Hello,

We make drive components for hobby and teaching robots and sell them to kit makers. Their wheeled robots, small winches and turntables now work outdoors, and our present servos let water in. Please design a standard-size waterproof digital servo in the 25 kg-cm class, for continuous rotation. We plan on 200,000 a year.

At 7.2 V it must stall at 2.63 N m and run free at 71 rpm. The working load is 0.85 N m for 3 minutes in 10, or 0.45 N m without a break. A typical load is 4 kg hung at a radius of 20 mm. Customers supply 4.8 to 7.2 V and up to 4.5 A. Pulses of 500 to 2500 µs set speed and direction, and 1500 µs means stop. Our test line trims that stop point with a hand blade, on the running motor, before the servo is closed.

It will meet mud and a hose, so IP66, but no diving.

It has to fit brackets already in use. The opening is 41 x 20.5 mm, and the servo may be tilted in. The four fixing holes are on 48.6 x 9.8 mm, with the output axis 34.45 mm from the far pair. There is 31 mm of room below the bracket, and the spline's tip may stand up to 21 mm above it. The output is the usual 25-tooth spline, 5.9 mm across, with an M3 screw. The plug is the three-way servo type at 2.54 mm. Mass with the lead is 75 g at most. Pack it with output arms for wheels, drums and linkages, and with soft mountings.

Our works cost should stay under 9 US dollars, packed.

We have our own die casting, moulding, press work, machining, gear cutting, heat treatment and board assembly. Regular suppliers bring us springs, extrusions, powder-metal and rubber parts, motors, bearings and fasteners. Our finest gear cutter is module 0.3.

Regards,
Purchasing and product planning

# The design

**Loads and room**

1. **Load cases.** Four kilograms at 20 mm is 4 × 9.81 × 0.02 = 0.78 N m, inside the 0.85 N m working load. At stall the same arm pulls the shaft sideways with 2.63 / 0.02 = 132 N. I size the gears for stall; the upper bearing so far suits only the working load.

2. **Envelope.** The opening sets a case of 40 x 20 mm. The base lies 27.65 mm below the bracket and the spline's tip 18.55 mm above it. The cable relief stands 1.5 mm out of one end, so the servo is tilted in, relief first.

**Getting 290:1 into a 20 mm width**

3. **Motor.** A brushed 16 x 20 mm motor runs at 22,500 rpm and stalls at 12.2 mN m and 4.4 A. A winding for 20,800 rpm would leave nothing for the drag of gears and seal, so this one is 8% faster. A coreless or brushless motor would run cooler, but the cost aim rules it out.

4. **Four spur meshes.** With drag I count the motor at 20,800 rpm, so the speed asks for 20,800 / 71 = 293:1. The width allows wheels of about 17 mm, or 55 teeth at module 0.3. Three meshes with 10-tooth pinions then reach only 5.5³ = 166:1. Four meshes of 52:10, 50:11, 37:9 and 33:11 give 291.5:1. A planetary train in line with the output needs about three planets a stage, nine to twelve in all, and loses on cost.

5. **Three axes.** The output, centre and motor axes lie at X -10.15, 0.9 and 10.15 from the case's middle. The first and third gears share the centre pin, one above the other. The second wheel is a hat over a tower in the deck. The tower holds that gear's lower bush directly above the motor pinion, which saves a fourth axis.

6. **Teeth.** The last mesh carries 2.63 / 0.00825 = 319 N on a 3.65 mm face at module 0.5. That is 175 N/mm² before the form factor, which roughly triples it. Plastic or brass would fail, so the loaded gears are hardened 420 stainless. The first wheel sees only 0.055 / 0.0078 = 7 N, so it is blanked from soft 430 sheet.

7. **Pinions pressed into wheels.** A hob needs room to run out and would cut into a wheel made in one piece with its pinion. The teeth of each steel pinion are therefore cut from end to end, topped at one end and pressed in. The teeth bite into the soft first wheel. The two hard wheels grip by ground fits, 0.03 and 0.035 mm tight.

8. **Centre pin.** At stall its lower bush carries about 173 N, 4.5 mm from the third gear's end. The pin's stress there is 173 × 4.5 / 0.774 = 1,000 MPa. It is hardened, ground bearing steel.

**Holding the output shaft**

9. **Lower bearing inside the gear.** The first wheel's edge passes 3.1 mm from the output axis, so a 13 mm bearing below the output gear would hit it. The bearing sits in the gear's skirt instead, on a fixed stub of the deck. The wheel clears that stub by 0.13 mm.

10. **Bearing loads.** The mesh pushes with 339 N at stall. About 265 N goes to the lower bearing, rated 440 N static, and 75 N to the 6 x 10 x 2.5 upper one, rated 220 N. With 4 kg on the 20 mm arm the upper one carries at most 110 N.

11. **Stub.** Nominal bending at its root is 265 × 1.75 / 20.8 = 22 MPa. The sharp corner may raise it to about 55 MPa, an estimate to be tested. Stall on the 20 mm arm brings 425 N, so 36 MPa and about 90 MPa, too near the strength of warm, moist PA6-GF30: the bearing's corner leaves no room for a useful radius, so the stub needs a steel core, bored for the trimming blade. Ribs tie its foot to the deck's rim.

12. **Mesh distance.** The last mesh tolerates the least error. Eight crush ribs, 0.02 mm tight, centre the top cover on the deck without play.

**Keeping water out and heat moving**

13. **Case in three layers.** The middle shell is extruded 6063 aluminium with a motor cradle and four screw ports. It spreads the motor's heat round the whole sleeve. A die-cast shell with 1° of draft would open 0.35 mm a side over its 20 mm depth; the extrusion keeps 0.1 mm, filled with heat-sink paste.

14. **Covers and deck in PA6-GF30.** They weigh about 10 g. In aluminium they would weigh twice that and use up the whole 75 g. Moulding also forms the seats, ribs and screw posts without machining.

15. **Seals.** A 0.7 mm silicone cord lies in a 0.53 mm high groove at each joint, squeezed 24%. A 6 x 1 O-ring stands still in the top cover, squeezed 12% on the ground shaft. The shaft rubs it at only π × 6 × 71 / 60 = 22 mm/s. Small O-rings seal the case screws, and a rubber relief seals the lead.

**Stop point, wiring and kit**

16. **Trim.** A potentiometer under the output only sets neutral. A blade reaches it through a 1.8 mm bore in the deck's stub, before the output gear goes in. The bore is then sealed.

17. **Board and cables.** The board lies beside the motor's tail. Its H-bridge shorts the motor at the stop pulse. Its firmware holds the motor to 4.1 A and ramps every reversal. Two wires go to the motor and three to the potentiometer, with slack to hang the board outside the shell. A three-wire lead of about 300 mm leaves through the relief. No cable crosses a moving joint.

18. **Kit.** Single, double, cross, star and disc horns fit the spline. Grommets and eyelets give the soft mounting.

**How each piece is made**

- Top cover, bottom cover, deck, horns: injection moulded.
- Shell: extruded, sawn, milled at both ends, anodised.
- Output gear: metal injection moulded, because its spline is finer than module 0.3; then turned, tapped, hobbed, hardened and ground.
- First wheel: blanked, reamed, hobbed.
- Other wheels and steel pinions: turned, hobbed, hardened; ground where a fit needs it.
- Motor pinion and bushes: turned brass; the pinion is hobbed.
- Centre pin: cut from wire, hardened, ground.
- Board: etched, placed, reflowed.
- Gaskets and relief: moulded in rubber presses.
- Label: die-cut PET film.
- Bought: motor, bearings, O-rings, screws, potentiometer, plug, grommets, eyelets.

**Closing it from both ends**

1. Press the steel pinions into their wheels, the brass one onto the motor's shaft, the lower bearing into the output gear, and the bushes into deck and top cover.
2. Fit the shaft's O-ring and then the upper bearing in the top cover.
3. Tilt the first gear in under the tower and push the centre pin through it.
4. Screw the motor to the deck and glue in the potentiometer, already wired.
5. Lower the deck into the shell. Solder the board, trim neutral, and lay the board in.
6. Fit the lower gasket and the bottom cover with the relief.
7. Grease and place the second gear, the output gear and the third gear.
8. Lay the upper gasket, fit the top cover and drive four screws from below.

For service the same four screws open both ends. The bearings' inner rings are slip fits, so the top cover lifts off.

**Check against the brief**

- Stall 2.63 N m: to be tested. The motor's 4.4 A would give 2.89 mN m/A × 4.2 A × 291.5 × 0.8 = 2.83 N m. For the gears, the firmware holds it to 4.1 A, which gives 2.63 N m. A motor that stalls at 4.0 A gives only 2.56 N m, so motors must be bought to stall at 4.2 A or more.
- Speed: to be tested. 71 rpm is 71 × 291.5 = 20,700 rpm at the motor, which leaves 12.2 × (1 - 20,700 / 22,500) = 0.98 mN m for drag. I estimate the seal at 0.04 mN m and the greased gears at 0.4 mN m. The firmware trims any surplus by duty when the motor runs free, and gives full duty under load.
- 4 kg at 20 mm: met at both bearings, with at most 110 N of 220 N on the upper and 127 N of 440 N on the lower.
- Duty: to be tested. The motor loses 4.5 W at 0.85 N m, 1.3 W averaged over the cycle, and 2.4 W at 0.45 N m, its own friction included.
- Supply: to be tested. At the stall limit the bridge chops, so the supply gives 4.1² / 4.4 = 3.8 A, or 4.0 A with the weakest motor allowed, which is the plug's rating. Just short of stall, still turning at full duty, it gives 4.1 A, 2.5% over that rating, so the plug needs contacts rated for the full 4.5 A. A sudden reversal at full speed would draw over 8 A, so the firmware ramps every reversal to keep the draw within 4.5 A.
- Pulses: speed and direction to be tested with the firmware; stop is not met. The model has no holding brake, so a hanging working load sinks at about 10 rpm at the stop pulse, and faster if the supply fails. Before release the motor needs a brake that holds this load without power; its room, current, mass and cost are still open.
- Blade trim: met, through the 1.8 mm bore, with the motor running and the output gear still out.
- IP66: to be tested.
- Bracket, spline, screw and plug: met. Case 40 x 20 mm, holes on 48.6 x 9.8 mm, axis 34.45 mm from the far pair; 25 teeth at 5.9 mm, M3, three contacts at 2.54 mm.
- Height: met, 27.65 mm of 31 mm below, and the spline's tip 18.55 mm above, or 19.85 mm on the grommets' 1.3 mm lips, of 21 mm.
- Mass: met by estimate. Motor 19, output 8, other gears 8, shell 11, mouldings 10, electrics 6, screws and seals 3: 65 g of 75 g, without the brake.
- Arms and soft mountings: all in the kit. At stall the arms' nylon splines take 2.63 / 0.0028 = 940 N, which isn't shown to hold; splines and arms must be worked out, and made in metal if too weak.
- 200,000 a year: to be tested on the lines; the tooled processes suit it.
- Cost: not costed; the packed sum must be worked out against 9 dollars before release. The brushed motor, spur gears, blanked wheel and moulded covers serve it.

Also open before release:

- Full stall on a 20 mm arm can put about 360 N on the upper bearing, above its 220 N rating, and 425 N on the lower one. A second 6 x 13 x 3.5 bearing must go there, in a wider boss; it lifts the spline's tip to 20.85 mm on the grommets, close to the 21 mm allowed.
- The last two meshes work near their static limit at stall. Their root and flank stresses must be worked out, and the faces widened if the steel can't bear them.
- The shell's lip beside each gasket is only 0.35 mm thick and needs care in handling: trays on the line, and a thicker rim if it still gets dented.

design.py (build123d, millimetres) builds the pieces and their assembly, and ends with product, the parts list, where each made piece names the folder of its shop programs. Its other words: bodies: what moves as one, the first standing still; joins: how the copies of a body hold; joints: a tree, each at 0 in the pose drawn; couples: gears, screws, belts and cables; cables: drawn only; order: each copy with the way it comes from, and how far; show: about six seconds of the product at work; beside: lies by the product; yearly: how many are made in a year; spec: the ratings, loads, sizes and flows of such a product; turn: leaves its place by turning; drives: what moves each axis; tools: tool points with their payload; tolerances: datums, sizes and fits that matter, by piece. Part 1 of 2:

FILE: design.py
"""Standard-size waterproof digital servo, 25 kg-cm, continuous rotation, with its horns and fittings.

The case pieces share one datum, the middle of the base: X runs from the output to the motor, Z up the output shaft.
"""

import math
from collections import namedtuple

from build123d import *


# ---- Case
LENGTH, WIDTH, CORNER_R = 40, 20, 1.5
RIM = 1.2  # rim of the shell and wall of the top cover
DRAFT = 0.6
LEAD_IN = 0.3
SHELL_Z0, SEAT_Z = 7.65, 27.65  # the covers land on the shell's two faces
SCREW_X, SCREW_Y, SCREW_HOLE = 17.3, 7.3, 1.8  # case screws
REBATE_L, REBATE_W, REBATE_R = LENGTH - 2 * RIM, WIDTH - 2 * RIM, 1.1
SPIGOT_PLAY = 0.05  # a side
SPIGOT_L, SPIGOT_W = REBATE_L - 2 * SPIGOT_PLAY, REBATE_W - 2 * SPIGOT_PLAY
SPIGOT_CHAMFER = 0.2
SCREWS = [(sx * SCREW_X, sy * SCREW_Y) for sx in (-1, 1) for sy in (-1, 1)]

# ---- Axes
EAR_PITCH_X, EAR_PITCH_Y = 48.6, 9.8  # standard-size servo mount; with its relief it tilts into an opening of 41 x 20.5
OUTPUT_X = EAR_PITCH_X / 2 - 34.45
CENTRE_X = OUTPUT_X + 11.05
MOTOR_X = CENTRE_X + 9.25

# ---- Top cover
SHOULDER_Z, SHOULDER_END_Z, SLOPE_X, EDGE_R = 38.9, 37.1, 1.3, 0.4
ROOF_Z, ROOF_W, ROOF_END_X, ROOF_SLANT, ROOF_DRAFT = 40.45, 17.6, 13.7, 26, 3
BOSS_D, BOSS_TOP_D, BOSS_RIM_Z, BOSS_Z = 13, 10.2, 41.1, 41.9
COLLAR_D, COLLAR_BORE, BOSS_GROOVE_D, BOSS_GROOVE_Z, NOTCH_W = 8.2, 6.3, 9.6, 41.5, 0.9  # a groove with four drains rings the collar round the shaft
EAR_SPAN, EAR_W, EAR_T, EAR_R, EAR_HOLE, EAR_SLOT = 54.44, 18.6, 3, 2.5, 4.5, 2.2
RIB_W, RIB_H, RIB_TOE_H, RIB_FLAT_X, RIB_TOE_X = 1.6, 2, 0.5, 21.3, 26.1
LABEL_X, LABEL_L, LABEL_W, LABEL_T, LABEL_R, LABEL_MARGIN = 7, 10.2, 15.6, 0.1, 0.5, 0.15
ROOF_T, INNER_RIB_W = 1.4, 0.9
POST_R, PILOT_D, PILOT_Z = 1.9, 1.4, 35  # screw posts
GEAR_ROOM_R, SEAT_RING_D, BUSH_BOSS_D = 8.82, 12.6, 6.2
RACE_RELIEF_D, RACE_RELIEF = 8.8, 0.15
SEAL_BORE, SEAL_ROOM_H = 7.75, 1.2  # holds the greased O-ring still, 12% squeezed, on the ground journal
CRUSH_RIB_R, CRUSH = 0.4, 0.02  # eight ribs centre the cover on the deck without play
CRUSH_RIB_X, CRUSH_RIB_Y = 14, 4

# ---- Shell
SHELL_WALL, CRADLE_PLAY, CRADLE_T, CRADLE_GAP = 1.5, 0.2, 1.4, 12  # heat-sink paste fills the cradle's play
PORT_D, PORT_SLIT, PORT_BOSS_D, DIE_R = 2.1, 1.4, 4.6, 0.3  # screw ports of the extrusion
GLAND_W, GLAND_H = 0.9, 0.53  # groove between the shell's lip and a spigot; it squeezes the gasket 24% and is 81% full

# ---- Deck
DECK_Z0, DECK_FLOOR_Z, DECK_RIM_Z, DECK_RIM_T = 24.5, 26, 29, 1
WHEEL_ROOM_R, WHEEL_TILT = 8.1, 22  # the first gear is tilted in under the tower
STUB_PLAY, STUB_BORE, STUB_SHOULDER_D, STUB_FOOT_D = 0.02, 1.8, 7.4, 9  # the bore admits a trimming blade to the potentiometer
STUB_RIB_ANGLES, STUB_RIB_W, STUB_RIB_Z = (55, 90, 135, 180, 225, 270, 305), 1.2, 28.8  # the ribs tie the stub to the rim
TOWER_D, TOWER_CUT, TOWER_UNDER_Z, TOWER_Z, TOWER_HUB_D, TOWER_HUB_Z = 7.4, 1.15, 29.4, 30.6, 4.9, 32.15
POCKET_T, POCKET_H, POCKET_PLAY = 1, 2.5, 0.1
BRIM_ROOM_R, BRIM_ROOM_Z = 8, 28.7  # a step in the rim, under the second wheel's teeth
SPRUE_X, SPRUE_D, SPRUE_DRAFT = -3.5, 2.4, 1  # the sprue's stump hangs free between potentiometer and motor

# ---- Bottom cover
BASE_BEVEL, HEAD_RECESS_H, HEAD_RECESS_R, BASE_CORNER_BLEND = 0.9, 1.4, 2.2, 0.8
TRAY_WALL, TRAY_FLOOR, TRAY_POST_R, MOTOR_ROOM_PLAY = 2, 1.4, 1.7, 0.15
RING_SEAT_D, RING_SEAT_H = 3, 0.4
BOARD_PLAY, PIP_D, PIP_PITCH = 0.15, 0.6, 12  # four crush pips take up the play under the board

# ---- Seals and lead
GASKET_CORD = 0.7
SHAFT_RING, SCREW_RING = (6, 1), (1.7, 0.5)  # O-rings: bore, cord
LEAD_D, LEAD_WEB, LEAD_Z, MOTOR_WIRE_D, POT_WIRE_D = 1.3, 0.5, 5.1, 1.0, 0.8
NOTCH_TOP_W, NOTCH_FOOT_W, NOTCH_Z = 6.2, 5.6, 3.5
RELIEF_W, RELIEF_FOOT_Z, RELIEF_FLANGE, RELIEF_NOSE, RELIEF_TAPER, RELIEF_SQUEEZE, RELIEF_GRIP = 7.6, 2.9, 0.9, 1.5, 8, 0.1, 0.1
BACKING_H = 0.85  # the least that stands behind the lower gasket: the spigot's corners, and the relief across the notch
PLUG_L, PLUG_W, PLUG_T, PLUG_KEY, PLUG_PITCH = 14, 7.9, 2.7, 0.7, 2.54  # JR servo plug
PLUG_COLLAR_L, PLUG_COLLAR_W = 4.2, 8.7

# ---- Gears: 20 degree involute, 291.5 to 1
Gear = namedtuple("Gear", "module teeth shift tip backlash phase angle", defaults=[0, 20])  # phase: pitches by which a wheel is turned to be in mesh
# Two axes of a mesh stand in the same mouldings. The last mesh is the tightest: it lies within 0.05 of its pitch and, with the play of its seats, binds at 0.08 short.
SEAT_ZONE = {CENTRE_X: 0.1, MOTOR_X: 0.12}  # diameter of the zone in which a moulded seat's axis lies
MOTOR_PINION, WHEEL_1 = Gear(0.3, 10, 0.4, 3.8, 0.03), Gear(0.3, 52, -0.56, 15.85, 0.03, 0.5)
PINION_1, WHEEL_2 = Gear(0.3, 11, 0.45, 4.1, 0.03), Gear(0.3, 50, -0.1, 15.5, 0.03, 0.5)
PINION_2, WHEEL_3 = Gear(0.4, 9, 0.5, 4.65, 0.02), Gear(0.4, 37, -0.37, 15.3, 0.02)
PINION_3, OUTPUT_WHEEL = Gear(0.5, 11, 0.35, 6.8, 0.015), Gear(0.5, 33, -0.25, 17.2, 0.015)
TOOTH_CHAMFER, WHEEL_CHAMFER, BORE_CHAMFER = 0.15, 0.1, 0.1
END_PLAY = 0.1  # under each stack of gears; 0.15 more lies above it
# Each pinion's topped teeth are pressed, at any angle, into the chamfered bore of its wheel.
# They bite into the soft first wheel as a straight knurl; the two hard wheels grip by a ground fit.
WHEEL_1_BORE, WHEEL_2_BORE, WHEEL_3_BORE = 3.7, 4, 5.6
STUB_1_D, STUB_2_D, STUB_3_D = WHEEL_1_BORE + 0.08, WHEEL_2_BORE + 0.03, WHEEL_3_BORE + 0.035
PINION_1_BORE, PINION_3_BORE = 2.03, 2.02  # the press closes them by about 0.01
MOTOR_PINION_Z, MOTOR_PINION_H = 26.6, 2.4
WHEEL_1_Z, WHEEL_1_T, PINION_1_H = 27.4, 1.2, 3.45
WHEEL_2_Z, WHEEL_2_T, HAT_D, HAT_BORE, HAT_H, HAT_WEB, PINION_2_H = 29.1, 1.3, 10.6, 8.4, 4.5, 1.2, 4.8
WHEEL_3_Z, WHEEL_3_T, PINION_3_H = 34.7, 2.2, 6.3
THRUST_COLLAR = 0.15  # a pinion stands so far proud of its wheel
PIN_D, PIN_CHAMFER, CENTRE_PIN_L = 1.99, 0.2, 13.6  # a push fit in its bushes; the gears run on it in grease
PIVOT_D, PIVOT_L = 1.97, 1.8  # the second pinion is cut on its own pivots, as no reamer suits the 1.5 pin that its root allows
BUSH_BORE, BUSH_D, TOWER_BUSH_D, BUSH_H = 2, 4, 3.2, 1.8  # knurled outside
PLASTIC_PRESS = 0.03
LOWER_BUSH_Z = WHEEL_1_Z - THRUST_COLLAR - END_PLAY - BUSH_H
UPPER_BUSH_Z = 37.2

# ---- Output
SPLINE = Gear(0.22, 25, 0.2, 5.9, 0.03, angle=30)  # 25T servo spline
SPLINE_Z, TIP_Z, HORN_THREAD, TAP_DRILL = 41.2, 46.2, 3, 2.5
THREAD_DEPTH, TAP_DRILL_DEPTH = 6, 8
OUTPUT_Z, SKIRT_D, SKIRT_H, OUTPUT_T, OUTPUT_SHOULDER_D = 29.2, 14.9, 1.2, 4, 6.4  # the skirt sets the lower bearing partly below the mesh
Bearing = namedtuple("Bearing", "bore outside width race")
UPPER_BEARING, LOWER_BEARING = Bearing(6, 10, 2.5, 0.6), Bearing(6, 13, 3.5, 1)  # MR106 and open 686
# Each outer ring is pressed home on the bench; the inner rings slip onto journal and stub, so no press crosses the balls.
UPPER_BEARING_Z, BEARING_PRESS, LOWER_RELIEF_D, LOWER_RELIEF = 37.2, 0.01, 11.4, 0.2
JOURNAL_D, OUTPUT_FLOAT = 5.99, 0.15  # the float lies under the upper bearing

# ---- Motor, potentiometer, board, screws
MOTOR_D, MOTOR_L, MOTOR_BOSS_D, MOTOR_BOSS_H, MOTOR_SHAFT_D, MOTOR_SHAFT_L = 16, 20, 5, 1, 1.5, 4.5
KNURL_D, KNURL_W, KNURL_COUNT = 1.6, 0.12, 12  # the straight knurl on the motor's shaft
CRADLE_D = MOTOR_D + CRADLE_PLAY
MOTOR_SCREW_Y, MOTOR_SCREW_D, MOTOR_TAP_DEPTH, MOTOR_TAB_Y, MOTOR_TAB_H = 6, 2, 3.2, 6, 1.8
POT_L, POT_W, POT_H, POT_SHAFT_D, POT_SHAFT_L, POT_PIN_PITCH, POT_PIN_X, POT_PIN_L = 10, 11, 4, 3, 2.5, 2.5, -4, 1.5
BOARD_X, BOARD_Z, BOARD_L, BOARD_W, BOARD_T, BOARD_R = -6.9, 8.8, 17, 17.4, 1, 0.5
LOWER_REBATE_Z = BOARD_Z + BOARD_T
LEAD_PADS = [(-6.4, y) for y in (2.1, 0, -2.1)]  # minus, plus, signal
MOTOR_PADS = [(4, 5.6), (4, -5.6)]
POT_PADS = [(-7, y) for y in (-7, -5.4, -3.8)]  # 3.3 V, wiper, minus
CAPACITOR_PADS, CAPACITOR_H = [(-4.9, y) for y in (4.2, 6.2)], 7  # plus, minus; a short can, 5 x 7, stands under the potentiometer
POWER_HOLE, SIGNAL_HOLE, CAPACITOR_HOLE = 0.9, 0.6, 0.8
CASE_SCREW_D, CASE_SCREW_L, CASE_HEAD_D, CASE_HEAD_H, CASE_WASHER_D = 1.7, 32, 3.2, 1.3, 4
MOTOR_SCREW_L, MOTOR_HEAD_D, MOTOR_HEAD_H = 4, 4, 1.6

# ---- Horns and fittings
HORN_T, HUB_D, HUB_H, HORN_HOLE, HORN_DRAFT = 2.2, 8.8, 5.2, 1.4, 1
SOCKET_DEPTH, SOCKET_MAJOR, SOCKET_MINOR, SOCKET_GRIP = 2.8, 5.95, 5.3, 0.015  # a push fit on the 25T spline: each groove is narrower than its tooth
HEAD_SEAT_D, HEAD_SEAT_H = 6.2, 0.9
ARM_SCREW_HOLE, STAR_SCREW_HOLE = 4, 3.1
EDGE_RIB_W, EDGE_RIB_H, EDGE_RIB_L = 0.9, 1.2, 11.5
Arm = namedtuple("Arm", "count root_r tip_x tip_r holes")
SINGLE_ARM = Arm(1, 6.2, 29.4, 3.9, (15, 18, 21, 24, 27.7, 30.7))
DOUBLE_ARM = Arm(2, 5.8, 23.7, 3.5, (11.8, 15.1, 18.5, 21.5, 24.5))
CROSS_ARM = Arm(4, 5.3, 16.8, 1.9, (7.6, 10.6, 13.6, 16.6))
STAR_ARM = Arm(6, 5, 13.5, 2.3, (7.3, 10.2, 13.1))
CROSS_FILLET, STAR_FILLET, DOUBLE_BASE_D = 3, 0.5, 12.6
EJECTOR_D, EJECTOR_H, EJECTOR_R = 2.4, 0.1, 7.8
LOAD_ARM = 20  # the radius at which the payload is stated
DISC_D, DISC_INNER_R, DISC_OUTER_R, DISC_SPREAD = 21, 7.3, 8, 26
GROMMET_D, GROMMET_BORE, GROMMET_LIP, GROMMET_EDGE_R = 6.6, 2.9, 1.3, 0.5
EYELET_D, EYELET_WALL, EYELET_L, EYELET_FLANGE_D, EYELET_FLANGE_T = 3, 0.25, 5.6, 4.8, 0.4
MOUNT_SCREW_D, MOUNT_SCREW_L, MOUNT_WASHER_D, MOUNT_HEAD_D, MOUNT_HEAD_H, WASHER_T = 2, 12, 4.8, 3.4, 1.6, 0.4
HORN_SCREW_L, HORN_HEAD_D, HORN_HEAD_H = 5, 5.6, 2.4


# ---- Sketches that several pieces use
def polar(radius, angle):
    return radius * math.cos(angle), radius * math.sin(angle)


def level(z):
    return Plane.XY.offset(z)


def turned(*points):
    """Half section of a round piece from (diameter, z) corners."""
    with BuildSketch(Plane.XZ) as half:
        with BuildLine():
            Polyline(*[(d / 2, z) for d, z in points], close=True)
        make_face()
    return half.sketch


def side_view(*points):
    with BuildSketch(Plane.XZ) as view:
        with BuildLine():
            Polyline(*points, close=True)
        make_face()
    return view.sketch


def root_d(gear):
    return gear.module * (gear.teeth - 2.5 + 2 * gear.shift)


def half_tooth(gear, radius):
    """Half the angle that a tooth takes at this radius."""
    pressure, pitch_r = math.radians(gear.angle), gear.module * gear.teeth / 2
    here = math.acos(min(1, pitch_r * math.cos(pressure) / radius))
    at_pitch = (math.pi / 2 + 2 * gear.shift * math.tan(pressure)) / gear.teeth - gear.backlash / (2 * pitch_r)
    return at_pitch + (math.tan(pressure) - pressure) - (math.tan(here) - here)


def tooth_gaps(gear, z=0):
    """The gaps between a gear's teeth; a tooth stands on +X."""
    root, tip = root_d(gear) / 2, gear.tip / 2 + 0.02
    foot = root + gear.module / 4
    start = max(foot, gear.module * gear.teeth / 2 * math.cos(math.radians(gear.angle)))
    step = 2 * math.pi / gear.teeth
    with BuildSketch() as gap:
        with BuildLine():
            flanks = [[polar(r, step / 2 + side * (step / 2 - half_tooth(gear, r))) for r in (foot, start, 0.6 * start + 0.4 * tip, tip)] for side in (-1, 1)]
            for flank in flanks:
                if start > foot:
                    Line(*flank[:2])
                ThreePointArc(*flank[1:])
            ThreePointArc(flanks[0][0], polar(root, step / 2), flanks[1][0])
            Polyline(flanks[0][-1], polar(tip + gear.module, step / 2), flanks[1][-1])
        make_face()
    return Sketch([Location((0, 0, z), 360 * k / gear.teeth) * gap.face() for k in range(gear.teeth)])


def wheel_phase(wheel):
    """Degrees by which a wheel is turned against its pinion, so that both are in mesh."""
    return 360 * wheel.phase / wheel.teeth


def rebate_plan(z, grow=0):
    """The outline of the shell's rebates, grown on every side."""
    with BuildSketch(level(z)) as plan:
        RectangleRounded(REBATE_L + 2 * grow, REBATE_W + 2 * grow, REBATE_R + grow)
    return plan.sketch


def corner_blocks(radius):
    """Four blocks that reach from the screws out past the case's corners, rounded about the screws."""
    size = 4 * radius
    with BuildSketch() as blocks:
        with GridLocations(2 * (SCREW_X - radius) + size, 2 * (SCREW_Y - radius) + size, 2, 2):
            RectangleRounded(size, size, radius)
    return blocks.sketch


def cross_recess(z, span):
    with BuildSketch(level(z)) as cross:
        Rectangle(span, span / 4)
        Rectangle(span / 4, span)
    return cross.sketch


# ---- Case
def shoulder_profile(drop):
    """All that lies above the top cover's shoulder, lowered by drop."""
    reach = LENGTH / 2 + 1
    fall = (SHOULDER_Z - SHOULDER_END_Z) * (reach - SLOPE_X) / (LENGTH / 2 - SLOPE_X)
    return side_view((-reach, SHOULDER_Z - drop), (SLOPE_X, SHOULDER_Z - drop), (reach, SHOULDER_Z - fall - drop), (reach, TIP_Z), (-reach, TIP_Z))


def roof_plan(z, inset):
    with BuildSketch(level(z)) as plan:
        with Locations((OUTPUT_X, 0)):
            Circle(ROOF_W / 2 - inset)
            Rectangle(LENGTH / 2 - OUTPUT_X - 2, ROOF_W - 2 * inset, align=(Align.MIN, Align.CENTER))
    return plan.sketch


def roof_end(inset):
    """All that lies beyond the slanted end of the gear roof."""
    x, run = ROOF_END_X - inset, math.tan(math.radians(ROOF_SLANT))
    return side_view((x - run, ROOF_Z + 1), (x + 7 * run, ROOF_Z - 7), (LENGTH, ROOF_Z - 7), (LENGTH, ROOF_Z + 1))


def gear_room():
    """The hollow of the top cover, between its screw posts, bosses and ribs."""
    with BuildPart() as vault:
        extrude(roof_plan(SHOULDER_END_Z - 2, ROOF_T), ROOF_Z - ROOF_T - SHOULDER_END_Z + 2, taper=DRAFT)
        extrude(roof_end(ROOF_T + 0.3), WIDTH, both=True, mode=Mode.SUBTRACT)
    with BuildPart() as room:
        with BuildSketch(level(DECK_RIM_Z)):
            Rectangle(REBATE_L, REBATE_W)
        extrude(amount=SHOULDER_Z - DECK_RIM_Z, taper=DRAFT)
        with BuildSketch(level(SHOULDER_Z)):
            add(corner_blocks(POST_R))
        extrude(amount=DECK_RIM_Z - SHOULDER_Z, taper=DRAFT, mode=Mode.SUBTRACT)
        with BuildSketch(level(SEAT_Z)):
            with Locations((OUTPUT_X, 0)):
                Circle(GEAR_ROOM_R)
        extrude(amount=SHOULDER_Z - SEAT_Z, taper=DRAFT)
        extrude(shoulder_profile(ROOF_T), WIDTH, both=True, mode=Mode.SUBTRACT)
        add(vault.part)
        extrude(rebate_plan(SEAT_Z), DECK_RIM_Z - SEAT_Z)
        with BuildSketch(level(SEAT_Z)):
            for pitch in ((2 * CRUSH_RIB_X, SPIGOT_W + 2 * (CRUSH_RIB_R - CRUSH)), (SPIGOT_L + 2 * (CRUSH_RIB_R - CRUSH), 2 * CRUSH_RIB_Y)):
                with GridLocations(*pitch, 2, 2):
                    Circle(CRUSH_RIB_R)
        extrude(amount=DECK_RIM_Z + 1 - SEAT_Z, mode=Mode.SUBTRACT)
        with BuildSketch(level(UPPER_BUSH_Z)):
            with Locations((OUTPUT_X, 0)):
                Circle(SEAT_RING_D / 2)
            with Locations((CENTRE_X, 0), (MOTOR_X, 0)):
                Circle(BUSH_BOSS_D / 2)
                Rectangle(INNER_RIB_W, WIDTH)
            with Locations((OUTPUT_X, 0)):
                Rectangle(INNER_RIB_W, WIDTH)
            Rectangle(LENGTH, INNER_RIB_W)
        extrude(amount=ROOF_Z - UPPER_BUSH_Z, mode=Mode.SUBTRACT)
    return room.part


def blind_seat(d, mouth, floor):
    """Section of a round seat with a lead-in at its mouth."""
    way = math.copysign(LEAD_IN, floor - mouth)
    return turned((0, mouth), (d + LEAD_IN, mouth), (d, mouth + way), (d, floor), (0, floor))


def round_feature(section):
    with BuildPart() as feature:
        revolve(section, Axis.Z)
    return feature.part


def make_top_cover():
    seat_d, seat_top = UPPER_BEARING.outside - PLASTIC_PRESS, UPPER_BEARING_Z + UPPER_BEARING.width
    relief_z, seal_top, ear_z = seat_top + RACE_RELIEF, seat_top + SEAL_ROOM_H, SEAT_Z + EAR_T
    with BuildPart() as roof:
        extrude(roof_plan(SHOULDER_END_Z - 0.5, -0.1), ROOF_Z - SHOULDER_END_Z + 0.5, taper=ROOF_DRAFT)
        extrude(roof_end(0), WIDTH, both=True, mode=Mode.SUBTRACT)
        fillet([e for e in roof.edges() if e.center().Z > SHOULDER_END_Z], LEAD_IN)
    with BuildPart() as cover:
        # Body with its falling shoulder, gear roof and output boss
        with BuildSketch(level(SEAT_Z)):
            RectangleRounded(LENGTH, WIDTH, CORNER_R)
        extrude(amount=ROOF_Z - SEAT_Z, taper=DRAFT)
        extrude(shoulder_profile(0), WIDTH, both=True, mode=Mode.SUBTRACT)
        fillet([e for e in cover.edges() if e.center().Z > SHOULDER_END_Z - 1 and abs(e.center().X - SLOPE_X) > 0.1], EDGE_R)
        add(roof.part)
        with Locations((OUTPUT_X, 0)):
            add(round_feature(turned((0, ROOF_Z), (BOSS_D, ROOF_Z), (BOSS_D - 0.1, BOSS_RIM_Z), (BOSS_D - 0.6, BOSS_RIM_Z), (BOSS_TOP_D, BOSS_Z), (BOSS_GROOVE_D + 0.1, BOSS_Z),
                                     (BOSS_GROOVE_D, BOSS_GROOVE_Z), (COLLAR_D, BOSS_GROOVE_Z), (COLLAR_D - 0.6, BOSS_Z), (0, BOSS_Z))))
        with BuildSketch(level(BOSS_RIM_Z + 0.1)):
            with Locations((OUTPUT_X, 0)):
                with PolarLocations(BOSS_GROOVE_D / 2 - 0.1, 4):
                    Rectangle((BOSS_D - BOSS_GROOVE_D) / 2, NOTCH_W, align=(Align.MIN, Align.CENTER))
        extrude(amount=1, mode=Mode.SUBTRACT)
        with BuildSketch(level(ROOF_Z - LABEL_T)):
            with Locations((LABEL_X, 0)):
                RectangleRounded(LABEL_L + 2 * LABEL_MARGIN, LABEL_W + 2 * LABEL_MARGIN, LABEL_R + LABEL_MARGIN)
        extrude(amount=LABEL_T, mode=Mode.SUBTRACT)
        # Ears with slotted holes and ribs
        with BuildSketch(level(SEAT_Z)):
            RectangleRounded(EAR_SPAN, EAR_W, EAR_R)
            with GridLocations(EAR_PITCH_X, EAR_PITCH_Y, 2, 2):
                Circle(EAR_HOLE / 2, mode=Mode.SUBTRACT)
            with GridLocations(EAR_PITCH_X + EAR_HOLE, EAR_PITCH_Y, 2, 2):
                Rectangle(EAR_HOLE, EAR_SLOT, mode=Mode.SUBTRACT)
        extrude(amount=EAR_T, taper=DRAFT)
        rib = [(RIB_TOE_X, ear_z), (RIB_TOE_X, ear_z + RIB_TOE_H), (RIB_FLAT_X, ear_z + RIB_H)]
        extrude(side_view(*rib, *[(-x, z) for x, z in reversed(rib)]), RIB_W / 2, both=True)
        # Gear room, bearing seat with the seal's room above it, bush seats and pilot holes
        add(gear_room(), mode=Mode.SUBTRACT)
        with Locations((OUTPUT_X, 0)):
            add(round_feature(turned((0, UPPER_BUSH_Z), (seat_d + LEAD_IN, UPPER_BUSH_Z), (seat_d, UPPER_BUSH_Z + LEAD_IN), (seat_d, seat_top),
                                     (RACE_RELIEF_D, seat_top), (RACE_RELIEF_D, relief_z), (SEAL_BORE + LEAD_IN, relief_z), (SEAL_BORE, relief_z + LEAD_IN),
                                     (SEAL_BORE, seal_top - 0.2), (SEAL_BORE - 0.4, seal_top), (COLLAR_BORE, seal_top), (COLLAR_BORE, BOSS_Z), (0, BOSS_Z))), mode=Mode.SUBTRACT)
        with Locations((CENTRE_X, 0), (MOTOR_X, 0)):
            add(round_feature(blind_seat(BUSH_D - PLASTIC_PRESS, UPPER_BUSH_Z, UPPER_BUSH_Z + BUSH_H)), mode=Mode.SUBTRACT)
        with BuildSketch(level(UPPER_BUSH_Z + BUSH_H)):
            with Locations((CENTRE_X, 0), (MOTOR_X, 0)):
                Circle(BUSH_BORE / 2 + 0.2)
        extrude(amount=2 * END_PLAY, mode=Mode.SUBTRACT)
        with Locations(*SCREWS):
            add(round_feature(blind_seat(PILOT_D, DECK_RIM_Z, PILOT_Z)), mode=Mode.SUBTRACT)
    return cover.part


def shell_section():
    """The extrusion: a sleeve with a motor cradle and four open screw ports."""
    inner_l, inner_w = LENGTH - 2 * SHELL_WALL, WIDTH - 2 * SHELL_WALL
    with BuildSketch() as void:
        with Locations((-inner_l / 2, 0)):
            Rectangle(inner_l / 2 + MOTOR_X, inner_w, align=(Align.MIN, Align.CENTER))
        with Locations((MOTOR_X, 0)):
            Circle(CRADLE_D / 2 + CRADLE_T, mode=Mode.SUBTRACT)
            Circle(CRADLE_D / 2)
            Rectangle(MOTOR_X, CRADLE_GAP, align=(Align.MAX, Align.CENTER))
        with Locations(*SCREWS[:2]):
            Circle(PORT_BOSS_D / 2, mode=Mode.SUBTRACT)
        for x, y in SCREWS:
            with Locations(Location((x, y), math.degrees(math.atan2(-y / SCREW_Y, -x / SCREW_X)))):
                Circle(PORT_D / 2)
                Rectangle(PORT_BOSS_D * 0.6, PORT_SLIT, align=(Align.MIN, Align.CENTER))
        corners = [v for v in void.vertices() if (lambda a, b: abs(a.tangent_at(v.center()).dot(b.tangent_at(v.center()))) < 0.99)(*[e for e in void.edges() if e.distance_to(v) < 1e-6])]
        fillet(corners, DIE_R)
    with BuildSketch() as section:
        RectangleRounded(LENGTH, WIDTH, CORNER_R)
        add(void.sketch, mode=Mode.SUBTRACT)
    return section.sketch


def make_shell():
    with BuildPart() as shell:
        with BuildSketch(level(SHELL_Z0)):
            add(shell_section())
        extrude(amount=SEAT_Z - SHELL_Z0)
        # At each face a step for the gasket, and a rebate for the deck, or for the board and the bottom cover
        for face, floor, way in ((SEAT_Z, DECK_Z0, -1), (SHELL_Z0, LOWER_REBATE_Z, 1)):
            extrude(rebate_plan(face), floor - face, mode=Mode.SUBTRACT)
            extrude(rebate_plan(face, GLAND_W - SPIGOT_PLAY), way * GLAND_H, mode=Mode.SUBTRACT)
            step = shell.faces().filter_by(Plane.XY).sort_by_distance((0, WIDTH / 2 - RIM + GLAND_W / 2, face + way * GLAND_H))[0]
            chamfer(step.inner_wires()[0].edges(), SPIGOT_CHAMFER / 2)
    return shell.part


def make_deck():
    stub_d, stub_top = LOWER_BEARING.bore - STUB_PLAY, OUTPUT_Z + LOWER_BEARING.width
    pot_bore, pot_top = POT_SHAFT_D + POCKET_PLAY, DECK_Z0 + POT_SHAFT_L + POCKET_PLAY
    with BuildPart() as tower:
        with BuildSketch(level(DECK_FLOOR_Z)):
            Circle(TOWER_D / 2)
            with Locations((-TOWER_CUT, 0)):
                Rectangle(TOWER_D, TOWER_D + 1, align=(Align.MAX, Align.CENTER), mode=Mode.SUBTRACT)
        extrude(amount=TOWER_Z - DECK_FLOOR_Z, taper=DRAFT)
        with BuildSketch(level(TOWER_UNDER_Z)):
            Circle(TOWER_HUB_D / 2)
        extrude(amount=TOWER_HUB_Z - TOWER_UNDER_Z, taper=DRAFT)
        revolve(blind_seat(TOWER_BUSH_D - PLASTIC_PRESS, TOWER_HUB_Z, TOWER_HUB_Z - BUSH_H), Axis.Z, mode=Mode.SUBTRACT)
    with BuildPart() as foot:
        with BuildSketch(level(DECK_FLOOR_Z)):
            Circle(STUB_FOOT_D / 2)
            for angle in STUB_RIB_ANGLES:
                with Locations(Location((0, 0), angle)):
                    Rectangle(WIDTH / 2, STUB_RIB_W, align=(Align.MIN, Align.CENTER))
            with Locations((-OUTPUT_X, 0)):
                Rectangle(SPIGOT_L - DECK_RIM_T, SPIGOT_W - DECK_RIM_T, mode=Mode.INTERSECT)
        extrude(amount=STUB_RIB_Z - DECK_FLOOR_Z)
        with BuildSketch(level(STUB_RIB_Z)):
            Circle(STUB_SHOULDER_D / 2)
        extrude(amount=OUTPUT_Z - STUB_RIB_Z)
    with BuildPart() as deck:
        # Plate with a rim that backs the gasket and locates the top cover, and a pad at each screw
        extrude(rebate_plan(DECK_Z0, -SPIGOT_PLAY), DECK_RIM_Z - DECK_Z0)
        chamfer(deck.edges().filter_by(Plane.XY), SPIGOT_CHAMFER)
        with BuildSketch(level(DECK_RIM_Z)):
            Rectangle(SPIGOT_L - 2 * DECK_RIM_T, SPIGOT_W - 2 * DECK_RIM_T)
            add(corner_blocks(POST_R), mode=Mode.SUBTRACT)
            with Locations((MOTOR_X, MOTOR_SCREW_Y), (MOTOR_X, -MOTOR_SCREW_Y)):
                Circle(MOTOR_HEAD_D / 2 + 0.1)
        extrude(amount=DECK_FLOOR_Z - DECK_RIM_Z, mode=Mode.SUBTRACT)
        with BuildSketch(level(BRIM_ROOM_Z)):
            with Locations((MOTOR_X, 0)):
                Circle(BRIM_ROOM_R)
        extrude(amount=DECK_RIM_Z - BRIM_ROOM_Z, mode=Mode.SUBTRACT)
        # Ribbed foot and stub for the lower bearing, room for the first wheel, boss for the centre bush, tower over the motor pinion
        with Locations((OUTPUT_X, 0)):
            add(foot.part)
        with BuildSketch(level(WHEEL_1_Z - LEAD_IN)):
            with Locations((CENTRE_X, 0)):
                Circle(WHEEL_ROOM_R)
        extrude(amount=OUTPUT_Z - WHEEL_1_Z + LEAD_IN, mode=Mode.SUBTRACT)
        with Locations((OUTPUT_X, 0)):
            add(round_feature(turned((0, DECK_FLOOR_Z), (stub_d, DECK_FLOOR_Z), (stub_d, stub_top - LEAD_IN), (stub_d - 2 * LEAD_IN, stub_top), (0, stub_top))))
        with BuildSketch(level(DECK_FLOOR_Z)):
            with Locations((CENTRE_X, 0)):
                Circle(BUSH_BOSS_D / 2 + 0.3)
        extrude(amount=LOWER_BUSH_Z + BUSH_H - 0.2 - DECK_FLOOR_Z, taper=DRAFT)
        with Locations((CENTRE_X, 0)):
            add(round_feature(blind_seat(BUSH_D - PLASTIC_PRESS, LOWER_BUSH_Z + BUSH_H - 0.2, LOWER_BUSH_Z)), mode=Mode.SUBTRACT)
        with Locations((MOTOR_X, 0)):
            add(tower.part)
            add(round_feature(motor_pocket()), mode=Mode.SUBTRACT)
        # Pocket and bore for the potentiometer
        with BuildSketch(level(DECK_Z0)):
            with Locations((OUTPUT_X, 0)):
                RectangleRounded(POT_L + 2 * (POCKET_PLAY + POCKET_T) - 2, POT_W + 2 * (POCKET_PLAY + POCKET_T), 0.5)
                Rectangle(2 * POT_L, POT_W + 2 * POCKET_PLAY, mode=Mode.SUBTRACT)
        extrude(amount=-POCKET_H)
        with Locations((OUTPUT_X, 0)):
            add(round_feature(turned((0, DECK_Z0), (pot_bore + 2 * LEAD_IN, DECK_Z0), (pot_bore, DECK_Z0 + LEAD_IN), (pot_bore, pot_top),
                                     (STUB_BORE + 0.12, pot_top + LEAD_IN), (STUB_BORE, stub_top), (0, stub_top))), mode=Mode.SUBTRACT)
        # Stump of the sprue
        add(deck_sprue(POCKET_H))
        # Holes for the case screws and the motor screws
        with BuildSketch(level(DECK_Z0)):
            with Locations(*SCREWS):
                Circle(SCREW_HOLE / 2)
        extrude(amount=DECK_RIM_Z - DECK_Z0, mode=Mode.SUBTRACT)
        with BuildSketch(level(DECK_Z0)):
            with Locations((MOTOR_X, MOTOR_SCREW_Y), (MOTOR_X, -MOTOR_SCREW_Y)):
                Circle(MOTOR_SCREW_D / 2 + 0.1)
        extrude(amount=DECK_FLOOR_Z - DECK_Z0, mode=Mode.SUBTRACT)
    return deck.part


def deck_sprue(length):
    """So much of the sprue, from the deck's underside down."""
    with BuildPart() as sprue:
        with BuildSketch(level(DECK_Z0)):
            with Locations((SPRUE_X, 0)):
                Circle(SPRUE_D / 2)
        extrude(amount=length, dir=(0, 0, -1), taper=SPRUE_DRAFT)
    return sprue.part


def motor_pocket():
    """Section of the bore that centres the motor's boss and clears its pinion."""
    bore = MOTOR_BOSS_D + SPIGOT_PLAY
    return turned((0, DECK_Z0), (bore + LEAD_IN, DECK_Z0), (bore, DECK_Z0 + LEAD_IN), (bore, DECK_FLOOR_Z), (bore - 0.1, TOWER_UNDER_Z), (0, TOWER_UNDER_Z))


def notch_outline(x, top, grow=0):
    """The bottom cover's cable notch, seen from the end: it widens up to the rim, and runs on straight to top."""
    side = [(NOTCH_FOOT_W / 2 + grow, NOTCH_Z - grow), (NOTCH_TOP_W / 2 + grow, SHELL_Z0), *[(NOTCH_TOP_W / 2 + grow, top)] * (top > SHELL_Z0)]
    with BuildSketch(Plane.YZ.offset(x)) as notch:
        with BuildLine():
            Polyline(*side, *[(-y, z) for y, z in reversed(side)], close=True)
        make_face()
    return notch.sketch


def corner_blends():
    """What is rounded off the tray's four corners, along the floors of their recesses."""
    with BuildPart() as rounded:
        with BuildSketch(level(HEAD_RECESS_H - 0.05)):
            RectangleRounded(LENGTH, WIDTH, CORNER_R)
        extrude(amount=3 * BASE_CORNER_BLEND)
        fillet(rounded.edges().group_by(Axis.Z)[0], BASE_CORNER_BLEND)
    with BuildPart() as blends:
        extrude(corner_blocks(HEAD_RECESS_R), HEAD_RECESS_H + 2 * BASE_CORNER_BLEND)
        add(rounded.part, mode=Mode.SUBTRACT)
    return blends.part


def make_bottom_cover():
    spigot_top, ledge_z, step_z = LOWER_REBATE_Z - BOARD_PLAY, BOARD_Z - BOARD_PLAY, HEAD_RECESS_H + TRAY_FLOOR
    with BuildPart() as cover:
        # Tray with a bevelled base and a rounded recess at each corner
        with BuildSketch(level(SHELL_Z0)):
            RectangleRounded(LENGTH, WIDTH, CORNER_R)
        extrude(amount=SHELL_Z0 - HEAD_RECESS_H, dir=(0, 0, -1), taper=DRAFT)
        extrude(cover.faces().sort_by(Axis.Z)[0], HEAD_RECESS_H, taper=math.degrees(math.atan2(BASE_BEVEL, HEAD_RECESS_H)))
        extrude(corner_blocks(HEAD_RECESS_R), HEAD_RECESS_H, mode=Mode.SUBTRACT)
        add(corner_blends(), mode=Mode.SUBTRACT)
        # A spigot enters the shell's rebate and backs the gasket all round; it is lower at the screws, where its wall is thin
        extrude(rebate_plan(SHELL_Z0, -SPIGOT_PLAY), spigot_top - SHELL_Z0)
        chamfer(cover.edges().group_by(Axis.Z)[-1], SPIGOT_CHAMFER)
        with BuildSketch(level(SHELL_Z0 + BACKING_H)):
            add(corner_blocks(TRAY_POST_R + 0.05))
        extrude(amount=spigot_top, mode=Mode.SUBTRACT)
        # Hollow with screw posts and room for the motor's tail, and screw holes with their seal seats
        with BuildSketch(level(spigot_top)):
            Rectangle(LENGTH - 2 * TRAY_WALL, WIDTH - 2 * TRAY_WALL)
            add(corner_blocks(TRAY_POST_R), mode=Mode.SUBTRACT)
        extrude(amount=spigot_top - step_z, dir=(0, 0, -1), taper=DRAFT, mode=Mode.SUBTRACT)
        with BuildSketch(level(step_z)):
            Rectangle(LENGTH - 2 * TRAY_WALL - 0.4, WIDTH - 2 * TRAY_WALL - 0.4)
            add(corner_blocks(HEAD_RECESS_R + 0.9), mode=Mode.SUBTRACT)
        extrude(amount=step_z - TRAY_FLOOR, dir=(0, 0, -1), taper=20, mode=Mode.SUBTRACT)
        with BuildSketch(level(spigot_top)):
            with Locations((MOTOR_X, 0)):
                Circle(MOTOR_D / 2 + MOTOR_ROOM_PLAY)
        extrude(amount=spigot_top - DECK_Z0 + MOTOR_L + LEAD_IN, dir=(0, 0, -1), taper=DRAFT, mode=Mode.SUBTRACT)
        with Locations(*SCREWS):
            add(round_feature(turned((0, HEAD_RECESS_H), (RING_SEAT_D, HEAD_RECESS_H), (RING_SEAT_D, HEAD_RECESS_H + RING_SEAT_H), (SCREW_HOLE, HEAD_RECESS_H + RING_SEAT_H),
                                     (SCREW_HOLE, spigot_top), (0, spigot_top))), mode=Mode.SUBTRACT)
        # The board lies in a dip of the spigot, whose pips press it into the shell's rebate; and the cable notch
        dip = [(BOARD_L / 2 + BOARD_PLAY, ledge_z), (BOARD_L / 2 + BOARD_PLAY + LEAD_IN, LOWER_REBATE_Z)]
        extrude(side_view(*[(BOARD_X + x, z) for x, z in dip], *[(BOARD_X - x, z) for x, z in reversed(dip)]), WIDTH, both=True, mode=Mode.SUBTRACT)
        with Locations((BOARD_X, 0, ledge_z)):
            with GridLocations(PIP_PITCH, SPIGOT_W / 2 + WIDTH / 2 - TRAY_WALL, 2, 2):
                Cone(PIP_D / 2, PIP_D / 4, BOARD_PLAY + CRUSH, align=(Align.CENTER, Align.CENTER, Align.MIN))
        extrude(notch_outline(-LENGTH / 2, spigot_top), 2 * TRAY_WALL, dir=(1, 0, 0), mode=Mode.SUBTRACT)
    return cover.part


def make_gasket():
    """A round cord along the middle of the shell's groove."""
    path = rebate_plan(0, GLAND_W / 2 - SPIGOT_PLAY).wire()
    with BuildPart() as gasket:
        with BuildSketch(Plane(path @ 0, z_dir=path % 0)):
            Circle(GASKET_CORD / 2)
        sweep(path=path)
    return gasket.part


def lead_section(x):
    """The relief's bore: the three-wire ribbon seen from the end, less the rubber's grip."""
    with BuildSketch(Plane.YZ.offset(x)) as ribbon:
        with Locations((0, LEAD_Z)):
            Rectangle(2 * LEAD_D, LEAD_WEB)
            with GridLocations(LEAD_D, 0, 3, 1):
                Circle(LEAD_D / 2 - RELIEF_GRIP)
    return ribbon.sketch


def make_relief():
    """Rubber sleeve for the lead: a flange inside the wall, a waist that stands proud of the notch to carry the gasket, a nose outside."""
    outside, inside = -LENGTH / 2, -LENGTH / 2 + TRAY_WALL + 0.08
    with BuildPart() as relief:
        extrude(notch_outline(outside, SHELL_Z0 + RELIEF_SQUEEZE, RELIEF_SQUEEZE), inside - outside, dir=(1, 0, 0))
        extrude(notch_outline(-SPIGOT_L / 2, SHELL_Z0 + BACKING_H, RELIEF_SQUEEZE), inside + SPIGOT_L / 2, dir=(1, 0, 0))
        for x, length, way, taper in ((inside, RELIEF_FLANGE, 1, 0), (outside, RELIEF_NOSE, -1, RELIEF_TAPER)):
            with BuildSketch(Plane.YZ.offset(x)):
                with Locations((0, (RELIEF_FOOT_Z + SHELL_Z0) / 2)):
                    Rectangle(RELIEF_W, SHELL_Z0 - RELIEF_FOOT_Z)
            extrude(amount=length, dir=(way, 0, 0), taper=taper)
        extrude(lead_section(outside), RELIEF_W, both=True, mode=Mode.SUBTRACT)
    return relief.part


def make_label():
    with BuildPart() as label:
        with BuildSketch():
            RectangleRounded(LABEL_L, LABEL_W, LABEL_R)
        extrude(amount=LABEL_T)
    return label.part


# ---- Gear train
def bore_corners(d, height):
    """A through bore with chamfered mouths, from the top down."""
    return [(d + 2 * BORE_CHAMFER, height), (d, height - BORE_CHAMFER), (d, BORE_CHAMFER), (d + 2 * BORE_CHAMFER, 0)]


def plain_outline(d, height, edge=TOOTH_CHAMFER):
    return [(d - 2 * edge, 0), (d, edge), (d, height - edge), (d - 2 * edge, height)]


def pinion_outline(gear, height, stub_d, stub_h):
    """A pinion's blank, with its stub at the top."""
    step = height - stub_h - THRUST_COLLAR
    return [(gear.tip - 2 * TOOTH_CHAMFER, 0), (gear.tip, TOOTH_CHAMFER), (gear.tip, step), (stub_d, step), (stub_d, height - TOOTH_CHAMFER), (stub_d - 2 * TOOTH_CHAMFER, height)]


def hat_outline():
    return [(WHEEL_2.tip - 2 * WHEEL_CHAMFER, 0), (WHEEL_2.tip, WHEEL_CHAMFER), (WHEEL_2.tip, WHEEL_2_T), (HAT_D, WHEEL_2_T), (HAT_D, HAT_H - LEAD_IN), (HAT_D - 2 * LEAD_IN, HAT_H)]


def make_motor_pinion():
    with BuildPart() as pinion:
        revolve(turned(*plain_outline(MOTOR_PINION.tip, MOTOR_PINION_H), *bore_corners(MOTOR_SHAFT_D, MOTOR_PINION_H)), Axis.Z)
        extrude(tooth_gaps(MOTOR_PINION), MOTOR_PINION_H, dir=(0, 0, 1), mode=Mode.SUBTRACT)
    return pinion.part


def stub_pinion(gear, height, stub_d, stub_h, bore):
    with BuildPart() as pinion:
        revolve(turned(*pinion_outline(gear, height, stub_d, stub_h), *bore_corners(bore, height)), Axis.Z)
        extrude(tooth_gaps(gear), height, dir=(0, 0, 1), mode=Mode.SUBTRACT)
    return pinion.part


def make_pinion_1():
    return stub_pinion(PINION_1, PINION_1_H, STUB_1_D, WHEEL_1_T, PINION_1_BORE)


def arbor_outline(pivot_d=PIVOT_D, stub_d=STUB_2_D):
    """The second pinion's blank, with a pivot at each end."""
    top = PINION_2_H + 2 * PIVOT_L
    teeth = [(d, PIVOT_L + z) for d, z in pinion_outline(PINION_2, PINION_2_H, stub_d, HAT_WEB)]
    return [(pivot_d - 2 * PIN_CHAMFER, 0), (pivot_d, PIN_CHAMFER), (pivot_d, PIVOT_L), *teeth, (pivot_d, top - PIVOT_L), (pivot_d, top - PIN_CHAMFER), (pivot_d - 2 * PIN_CHAMFER, top)]


def make_pinion_2():
    with BuildPart() as pinion:
        revolve(turned((0, 0), *arbor_outline(), (0, PINION_2_H + 2 * PIVOT_L)), Axis.Z)
        extrude(tooth_gaps(PINION_2, PIVOT_L), PINION_2_H, dir=(0, 0, 1), mode=Mode.SUBTRACT)
    return pinion.part


def make_pinion_3():
    return stub_pinion(PINION_3, PINION_3_H, STUB_3_D, WHEEL_3_T, PINION_3_BORE)


def make_wheel_1():
    """A blanked disc; the pinion enters by the countersunk side."""
    with BuildPart() as wheel:
        revolve(turned((WHEEL_1.tip, 0), (WHEEL_1.tip, WHEEL_1_T), *bore_corners(WHEEL_1_BORE, WHEEL_1_T)[:2], (WHEEL_1_BORE, 0)), Axis.Z)
        extrude(tooth_gaps(WHEEL_1), WHEEL_1_T, dir=(0, 0, 1), mode=Mode.SUBTRACT)
    return wheel.part


def make_wheel_2():
    hollow = HAT_H - HAT_WEB
    with BuildPart() as wheel:
        revolve(turned(*hat_outline(), *bore_corners(WHEEL_2_BORE, HAT_H)[:2], (WHEEL_2_BORE, hollow), (HAT_BORE, hollow), (HAT_BORE, LEAD_IN), (HAT_BORE + 2 * LEAD_IN, 0)), Axis.Z)
        extrude(tooth_gaps(WHEEL_2), WHEEL_2_T, dir=(0, 0, 1), mode=Mode.SUBTRACT)
    return wheel.part


def make_wheel_3():
    with BuildPart() as wheel:
        revolve(turned(*plain_outline(WHEEL_3.tip, WHEEL_3_T, WHEEL_CHAMFER), *bore_corners(WHEEL_3_BORE, WHEEL_3_T)), Axis.Z)
        extrude(tooth_gaps(WHEEL_3), WHEEL_3_T, dir=(0, 0, 1), mode=Mode.SUBTRACT)
    return wheel.part


def output_outline():
    """The output gear's blank from its underside to the spline's tip. One plain journal carries the upper bearing and the seal."""
    wheel = [(d, SKIRT_H + z) for d, z in plain_outline(OUTPUT_WHEEL.tip, OUTPUT_T)]
    shoulder, spline_z, tip = (z - OUTPUT_Z for z in (UPPER_BEARING_Z - OUTPUT_FLOAT, SPLINE_Z, TIP_Z))
    return [(SKIRT_D - 2 * WHEEL_CHAMFER, 0), (SKIRT_D, WHEEL_CHAMFER), (SKIRT_D, SKIRT_H), *wheel, (OUTPUT_SHOULDER_D, SKIRT_H + OUTPUT_T), (OUTPUT_SHOULDER_D, shoulder),
            (JOURNAL_D, shoulder), (JOURNAL_D, spline_z - 0.2), (SPLINE.tip, spline_z), (SPLINE.tip, tip - LEAD_IN), (SPLINE.tip - 2 * LEAD_IN, tip)]


def output_recess():
    """The lower bearing's seat, from the axis to its mouth; the floor touches the outer ring only."""
    seat, depth = LOWER_BEARING.outside - BEARING_PRESS, LOWER_BEARING.width
    return [(0, depth + LOWER_RELIEF), (LOWER_RELIEF_D, depth + LOWER_RELIEF), (LOWER_RELIEF_D, depth), (seat, depth), (seat, LEAD_IN), (seat + 2 * LEAD_IN, 0)]

def make_output_gear():
    tip = TIP_Z - OUTPUT_Z
    point = TAP_DRILL / 2 / math.tan(math.radians(70))
    horn_hole = [(HORN_THREAD + 0.5, tip), (HORN_THREAD, tip - 0.25), (HORN_THREAD, tip - THREAD_DEPTH), (TAP_DRILL, tip - THREAD_DEPTH),
                 (TAP_DRILL, tip - TAP_DRILL_DEPTH), (0, tip - TAP_DRILL_DEPTH - point)]
    with BuildPart() as gear:
        revolve(turned(*output_outline(), *horn_hole, *output_recess()), Axis.Z)
        extrude(tooth_gaps(OUTPUT_WHEEL, SKIRT_H), OUTPUT_T, dir=(0, 0, 1), mode=Mode.SUBTRACT)
        extrude(tooth_gaps(SPLINE, SPLINE_Z - OUTPUT_Z), TIP_Z - SPLINE_Z, dir=(0, 0, 1), mode=Mode.SUBTRACT)
    return gear.part


def make_centre_pin():
    with BuildPart() as pin:
        Cylinder(PIN_D / 2, CENTRE_PIN_L, align=(Align.CENTER, Align.CENTER, Align.MIN))
        chamfer(pin.edges().filter_by(GeomType.CIRCLE), PIN_CHAMFER)
    return pin.part


def knurled_bush(d):
    with BuildPart() as bush:
        revolve(turned(*plain_outline(d, BUSH_H, PIN_CHAMFER), *bore_corners(BUSH_BORE, BUSH_H)), Axis.Z)
    return bush.part


def make_bush():
    return knurled_bush(BUSH_D)


def make_tower_bush():
    return knurled_bush(TOWER_BUSH_D)


def make_board():
    with BuildPart() as board:
        with BuildSketch():
            RectangleRounded(BOARD_L, BOARD_W, BOARD_R)
            with Locations(*LEAD_PADS, *MOTOR_PADS):
                Circle(POWER_HOLE / 2, mode=Mode.SUBTRACT)
            with Locations(*POT_PADS):
                Circle(SIGNAL_HOLE / 2, mode=Mode.SUBTRACT)
            with Locations(*CAPACITOR_PADS):
                Circle(CAPACITOR_HOLE / 2, mode=Mode.SUBTRACT)
        extrude(amount=BOARD_T)
    return board.part


# ---- Bought units
def make_motor():
    """The can, with its face at z = 0."""
    with BuildPart() as can:
        revolve(turned((MOTOR_SHAFT_D + 0.1, MOTOR_BOSS_H), (MOTOR_BOSS_D - 0.4, MOTOR_BOSS_H), (MOTOR_BOSS_D, MOTOR_BOSS_H - 0.2), (MOTOR_BOSS_D, 0), (MOTOR_D - 1, 0), (MOTOR_D, -0.5),
                       (MOTOR_D, -MOTOR_L), (MOTOR_BOSS_D + 1, -MOTOR_L), (MOTOR_BOSS_D, -MOTOR_L - 1), (0, -MOTOR_L - 1), (0, -MOTOR_L), (MOTOR_SHAFT_D + 0.1, -MOTOR_L)), Axis.Z)
        with BuildSketch():
            with GridLocations(0, 2 * MOTOR_SCREW_Y, 1, 2):
                Circle(MOTOR_SCREW_D / 2)
        extrude(amount=-MOTOR_TAP_DEPTH, mode=Mode.SUBTRACT)
        with BuildSketch(level(-MOTOR_L)):
            with GridLocations(0, 2 * MOTOR_TAB_Y, 1, 2):
                Rectangle(0.4, 1.6)
        extrude(amount=-MOTOR_TAB_H)
    return can.part


def make_motor_shaft():
    d = MOTOR_SHAFT_D
    with BuildPart() as shaft:
        revolve(turned((0, 0.1 - MOTOR_L), (d, 0.1 - MOTOR_L), (d, MOTOR_SHAFT_L - 0.15), (d - 0.3, MOTOR_SHAFT_L), (0, MOTOR_SHAFT_L)), Axis.Z)
        with BuildSketch(level(MOTOR_PINION_Z - DECK_Z0)):
            with PolarLocations(0, KNURL_COUNT):
                Rectangle(KNURL_D, KNURL_W, align=(Align.MIN, Align.CENTER))
            Circle(KNURL_D / 2, mode=Mode.INTERSECT)
        extrude(amount=MOTOR_PINION_H - LEAD_IN)
    return shaft.part


def inner_ring(b):
    with BuildPart() as ring:
        revolve(turned((b.bore + 2 * b.race, 0), (b.bore + 2 * b.race, b.width), *bore_corners(b.bore, b.width)), Axis.Z)
    return ring.part


def outer_ring(b):
    race, band = b.outside - 2 * b.race, b.bore + 2 * b.race + 0.08
    with BuildPart() as ring:
        revolve(turned(*plain_outline(b.outside, b.width, 0.1), (race, b.width), (race, b.width - 0.2), (band, b.width - 0.2), (band, 0.2), (race, 0.2), (race, 0)), Axis.Z)
    return ring.part


def o_ring(bore, cord):
    with BuildPart() as ring:
        Torus((bore + cord) / 2, cord / 2)
    return ring.part


def make_potentiometer():
    """Its face is at z = 0. In this endless version it only sets neutral: its short shaft is trimmed through the deck's stub, then sealed."""
    with BuildPart() as pot:
        with BuildSketch():
            RectangleRounded(POT_L, POT_W, 0.8)
        extrude(amount=-POT_H)
        revolve(turned((0, 0), (POT_SHAFT_D, 0), (POT_SHAFT_D, POT_SHAFT_L - LEAD_IN), (POT_SHAFT_D - 2 * LEAD_IN, POT_SHAFT_L), (0, POT_SHAFT_L)), Axis.Z)
        with Locations((0, 0, POT_SHAFT_L)):
            Box(0.7, POT_SHAFT_D, 2, mode=Mode.SUBTRACT)
        with BuildSketch(level(-POT_H)):
            with Locations((POT_PIN_X, 0)):
                with GridLocations(0, POT_PIN_PITCH, 1, 3):
                    Rectangle(0.4, 1)
        extrude(amount=-POT_PIN_L)
    return pot.part


def make_plug():
    """Three sockets along X, the lead's end at x = 0; a bevelled edge keys it."""
    with BuildPart() as plug:
        with BuildSketch(Plane.YZ) as end:
            Rectangle(PLUG_T, PLUG_W)
            chamfer(end.vertices().group_by(Axis.X)[-1].sort_by(Axis.Y)[0], PLUG_KEY)
        extrude(amount=PLUG_L)
        with BuildSketch(Plane.YZ):
            Rectangle(PLUG_T, PLUG_COLLAR_W)
        extrude(amount=PLUG_COLLAR_L)
        for x, size, depth in ((0, 1.5, 2), (PLUG_L, 1, -6)):
            with BuildSketch(Plane.YZ.offset(x)):
                with GridLocations(0, PLUG_PITCH, 1, 3):
                    Rectangle(size, size)
            extrude(amount=depth, mode=Mode.SUBTRACT)
        with BuildSketch(Plane.XZ.offset(PLUG_T / 2)):
            with Locations((PLUG_L / 2, 0)):
                with GridLocations(0, PLUG_PITCH, 1, 3):
                    Rectangle(3, 1.4)
        extrude(amount=-0.4, mode=Mode.SUBTRACT)
    return plug.part


def pan_screw(d, length, head_d, head_h, point, washer_d=0):
    with BuildPart() as screw:
        revolve(turned((0, -length), (max(d - 2 * point, 0.3), -length), (d, point - length), (d, 0), (head_d, 0), (head_d, head_h), (0, head_h)), Axis.Z)
        fillet(screw.edges().group_by(Axis.Z)[-1], head_h * 0.55)
        if washer_d:
            Cylinder(washer_d / 2, WASHER_T, align=(Align.CENTER, Align.CENTER, Align.MIN))
        extrude(cross_recess(head_h, head_d * 0.55), head_h * 0.65, dir=(0, 0, -1), mode=Mode.SUBTRACT)
    return screw.part


def make_case_screw():
    return pan_screw(CASE_SCREW_D, CASE_SCREW_L, CASE_HEAD_D, CASE_HEAD_H, 0.3, CASE_WASHER_D)


def make_motor_screw():
    return pan_screw(MOTOR_SCREW_D, MOTOR_SCREW_L, MOTOR_HEAD_D, MOTOR_HEAD_H, 0.24)


# ---- Horns and fittings
def make_mounting_screw():
    return pan_screw(MOUNT_SCREW_D, MOUNT_SCREW_L, MOUNT_HEAD_D, MOUNT_HEAD_H, 2.2, MOUNT_WASHER_D)


def make_horn_screw():
    return pan_screw(HORN_THREAD, HORN_SCREW_L, HORN_HEAD_D, HORN_HEAD_H, 0.36)


def make_eyelet():
    bore = EYELET_D - 2 * EYELET_WALL
    with BuildPart() as eyelet:
        revolve(turned((bore, -EYELET_L), (EYELET_D, -EYELET_L), (EYELET_D, 0), (EYELET_FLANGE_D, 0), (EYELET_FLANGE_D, EYELET_FLANGE_T), (bore, EYELET_FLANGE_T)), Axis.Z)
        fillet(eyelet.edges().filter_by(GeomType.CIRCLE).group_by(Axis.Z)[-1], 0.3)
    return eyelet.part


def make_grommet():
    height = EAR_T + 2 * GROMMET_LIP
    with BuildPart() as grommet:
        revolve(turned((GROMMET_BORE, 0), (GROMMET_D, 0), (GROMMET_D, GROMMET_LIP), (EAR_HOLE, GROMMET_LIP), (EAR_HOLE, height - GROMMET_LIP),
                       (GROMMET_D, height - GROMMET_LIP), (GROMMET_D, height), (GROMMET_BORE, height)), Axis.Z)
        fillet(grommet.edges().filter_by(GeomType.CIRCLE).group_by(SortBy.RADIUS)[-1], GROMMET_EDGE_R)
    return grommet.part


def arm_outline(arm, inset=0):
    """One tapered arm along +X: two arcs and their tangents."""
    lean = math.acos((arm.root_r - arm.tip_r) / arm.tip_x)
    root_x, root_y = polar(arm.root_r - inset, lean)
    tip_x, tip_y = polar(arm.tip_r - inset, lean)
    with BuildSketch() as outline:
        with BuildLine():
            ThreePointArc((root_x, root_y), (inset - arm.root_r, 0), (root_x, -root_y))
            Line((root_x, -root_y), (arm.tip_x + tip_x, -tip_y))
            ThreePointArc((arm.tip_x + tip_x, -tip_y), (arm.tip_x + arm.tip_r - inset, 0), (arm.tip_x + tip_x, tip_y))
            Line((arm.tip_x + tip_x, tip_y), (root_x, root_y))
        make_face()
    return outline.sketch


def arms_outline(arm, root_fillet=0, inset=0):
    with BuildSketch() as plate:
        with PolarLocations(0, arm.count):
            add(arm_outline(arm, inset))
        if root_fillet:
            fillet(plate.vertices().sort_by_distance((0, 0, 0))[:arm.count], root_fillet)
    return plate.sketch


def arm_holes(arm):
    return [polar(r, 2 * math.pi * k / arm.count) for k in range(arm.count) for r in arm.holes]


def spline_socket():
    """The spline's own flanks, with its teeth thinned by the grip."""
    grooves = SPLINE._replace(tip=SOCKET_MAJOR, backlash=SPLINE.backlash + SOCKET_GRIP)
    with BuildSketch(level(HUB_H - SOCKET_DEPTH)) as socket:
        Circle(SOCKET_MAJOR / 2)
        add(tooth_gaps(grooves), mode=Mode.SUBTRACT)
        Circle(SOCKET_MINOR / 2)
    return socket.sketch
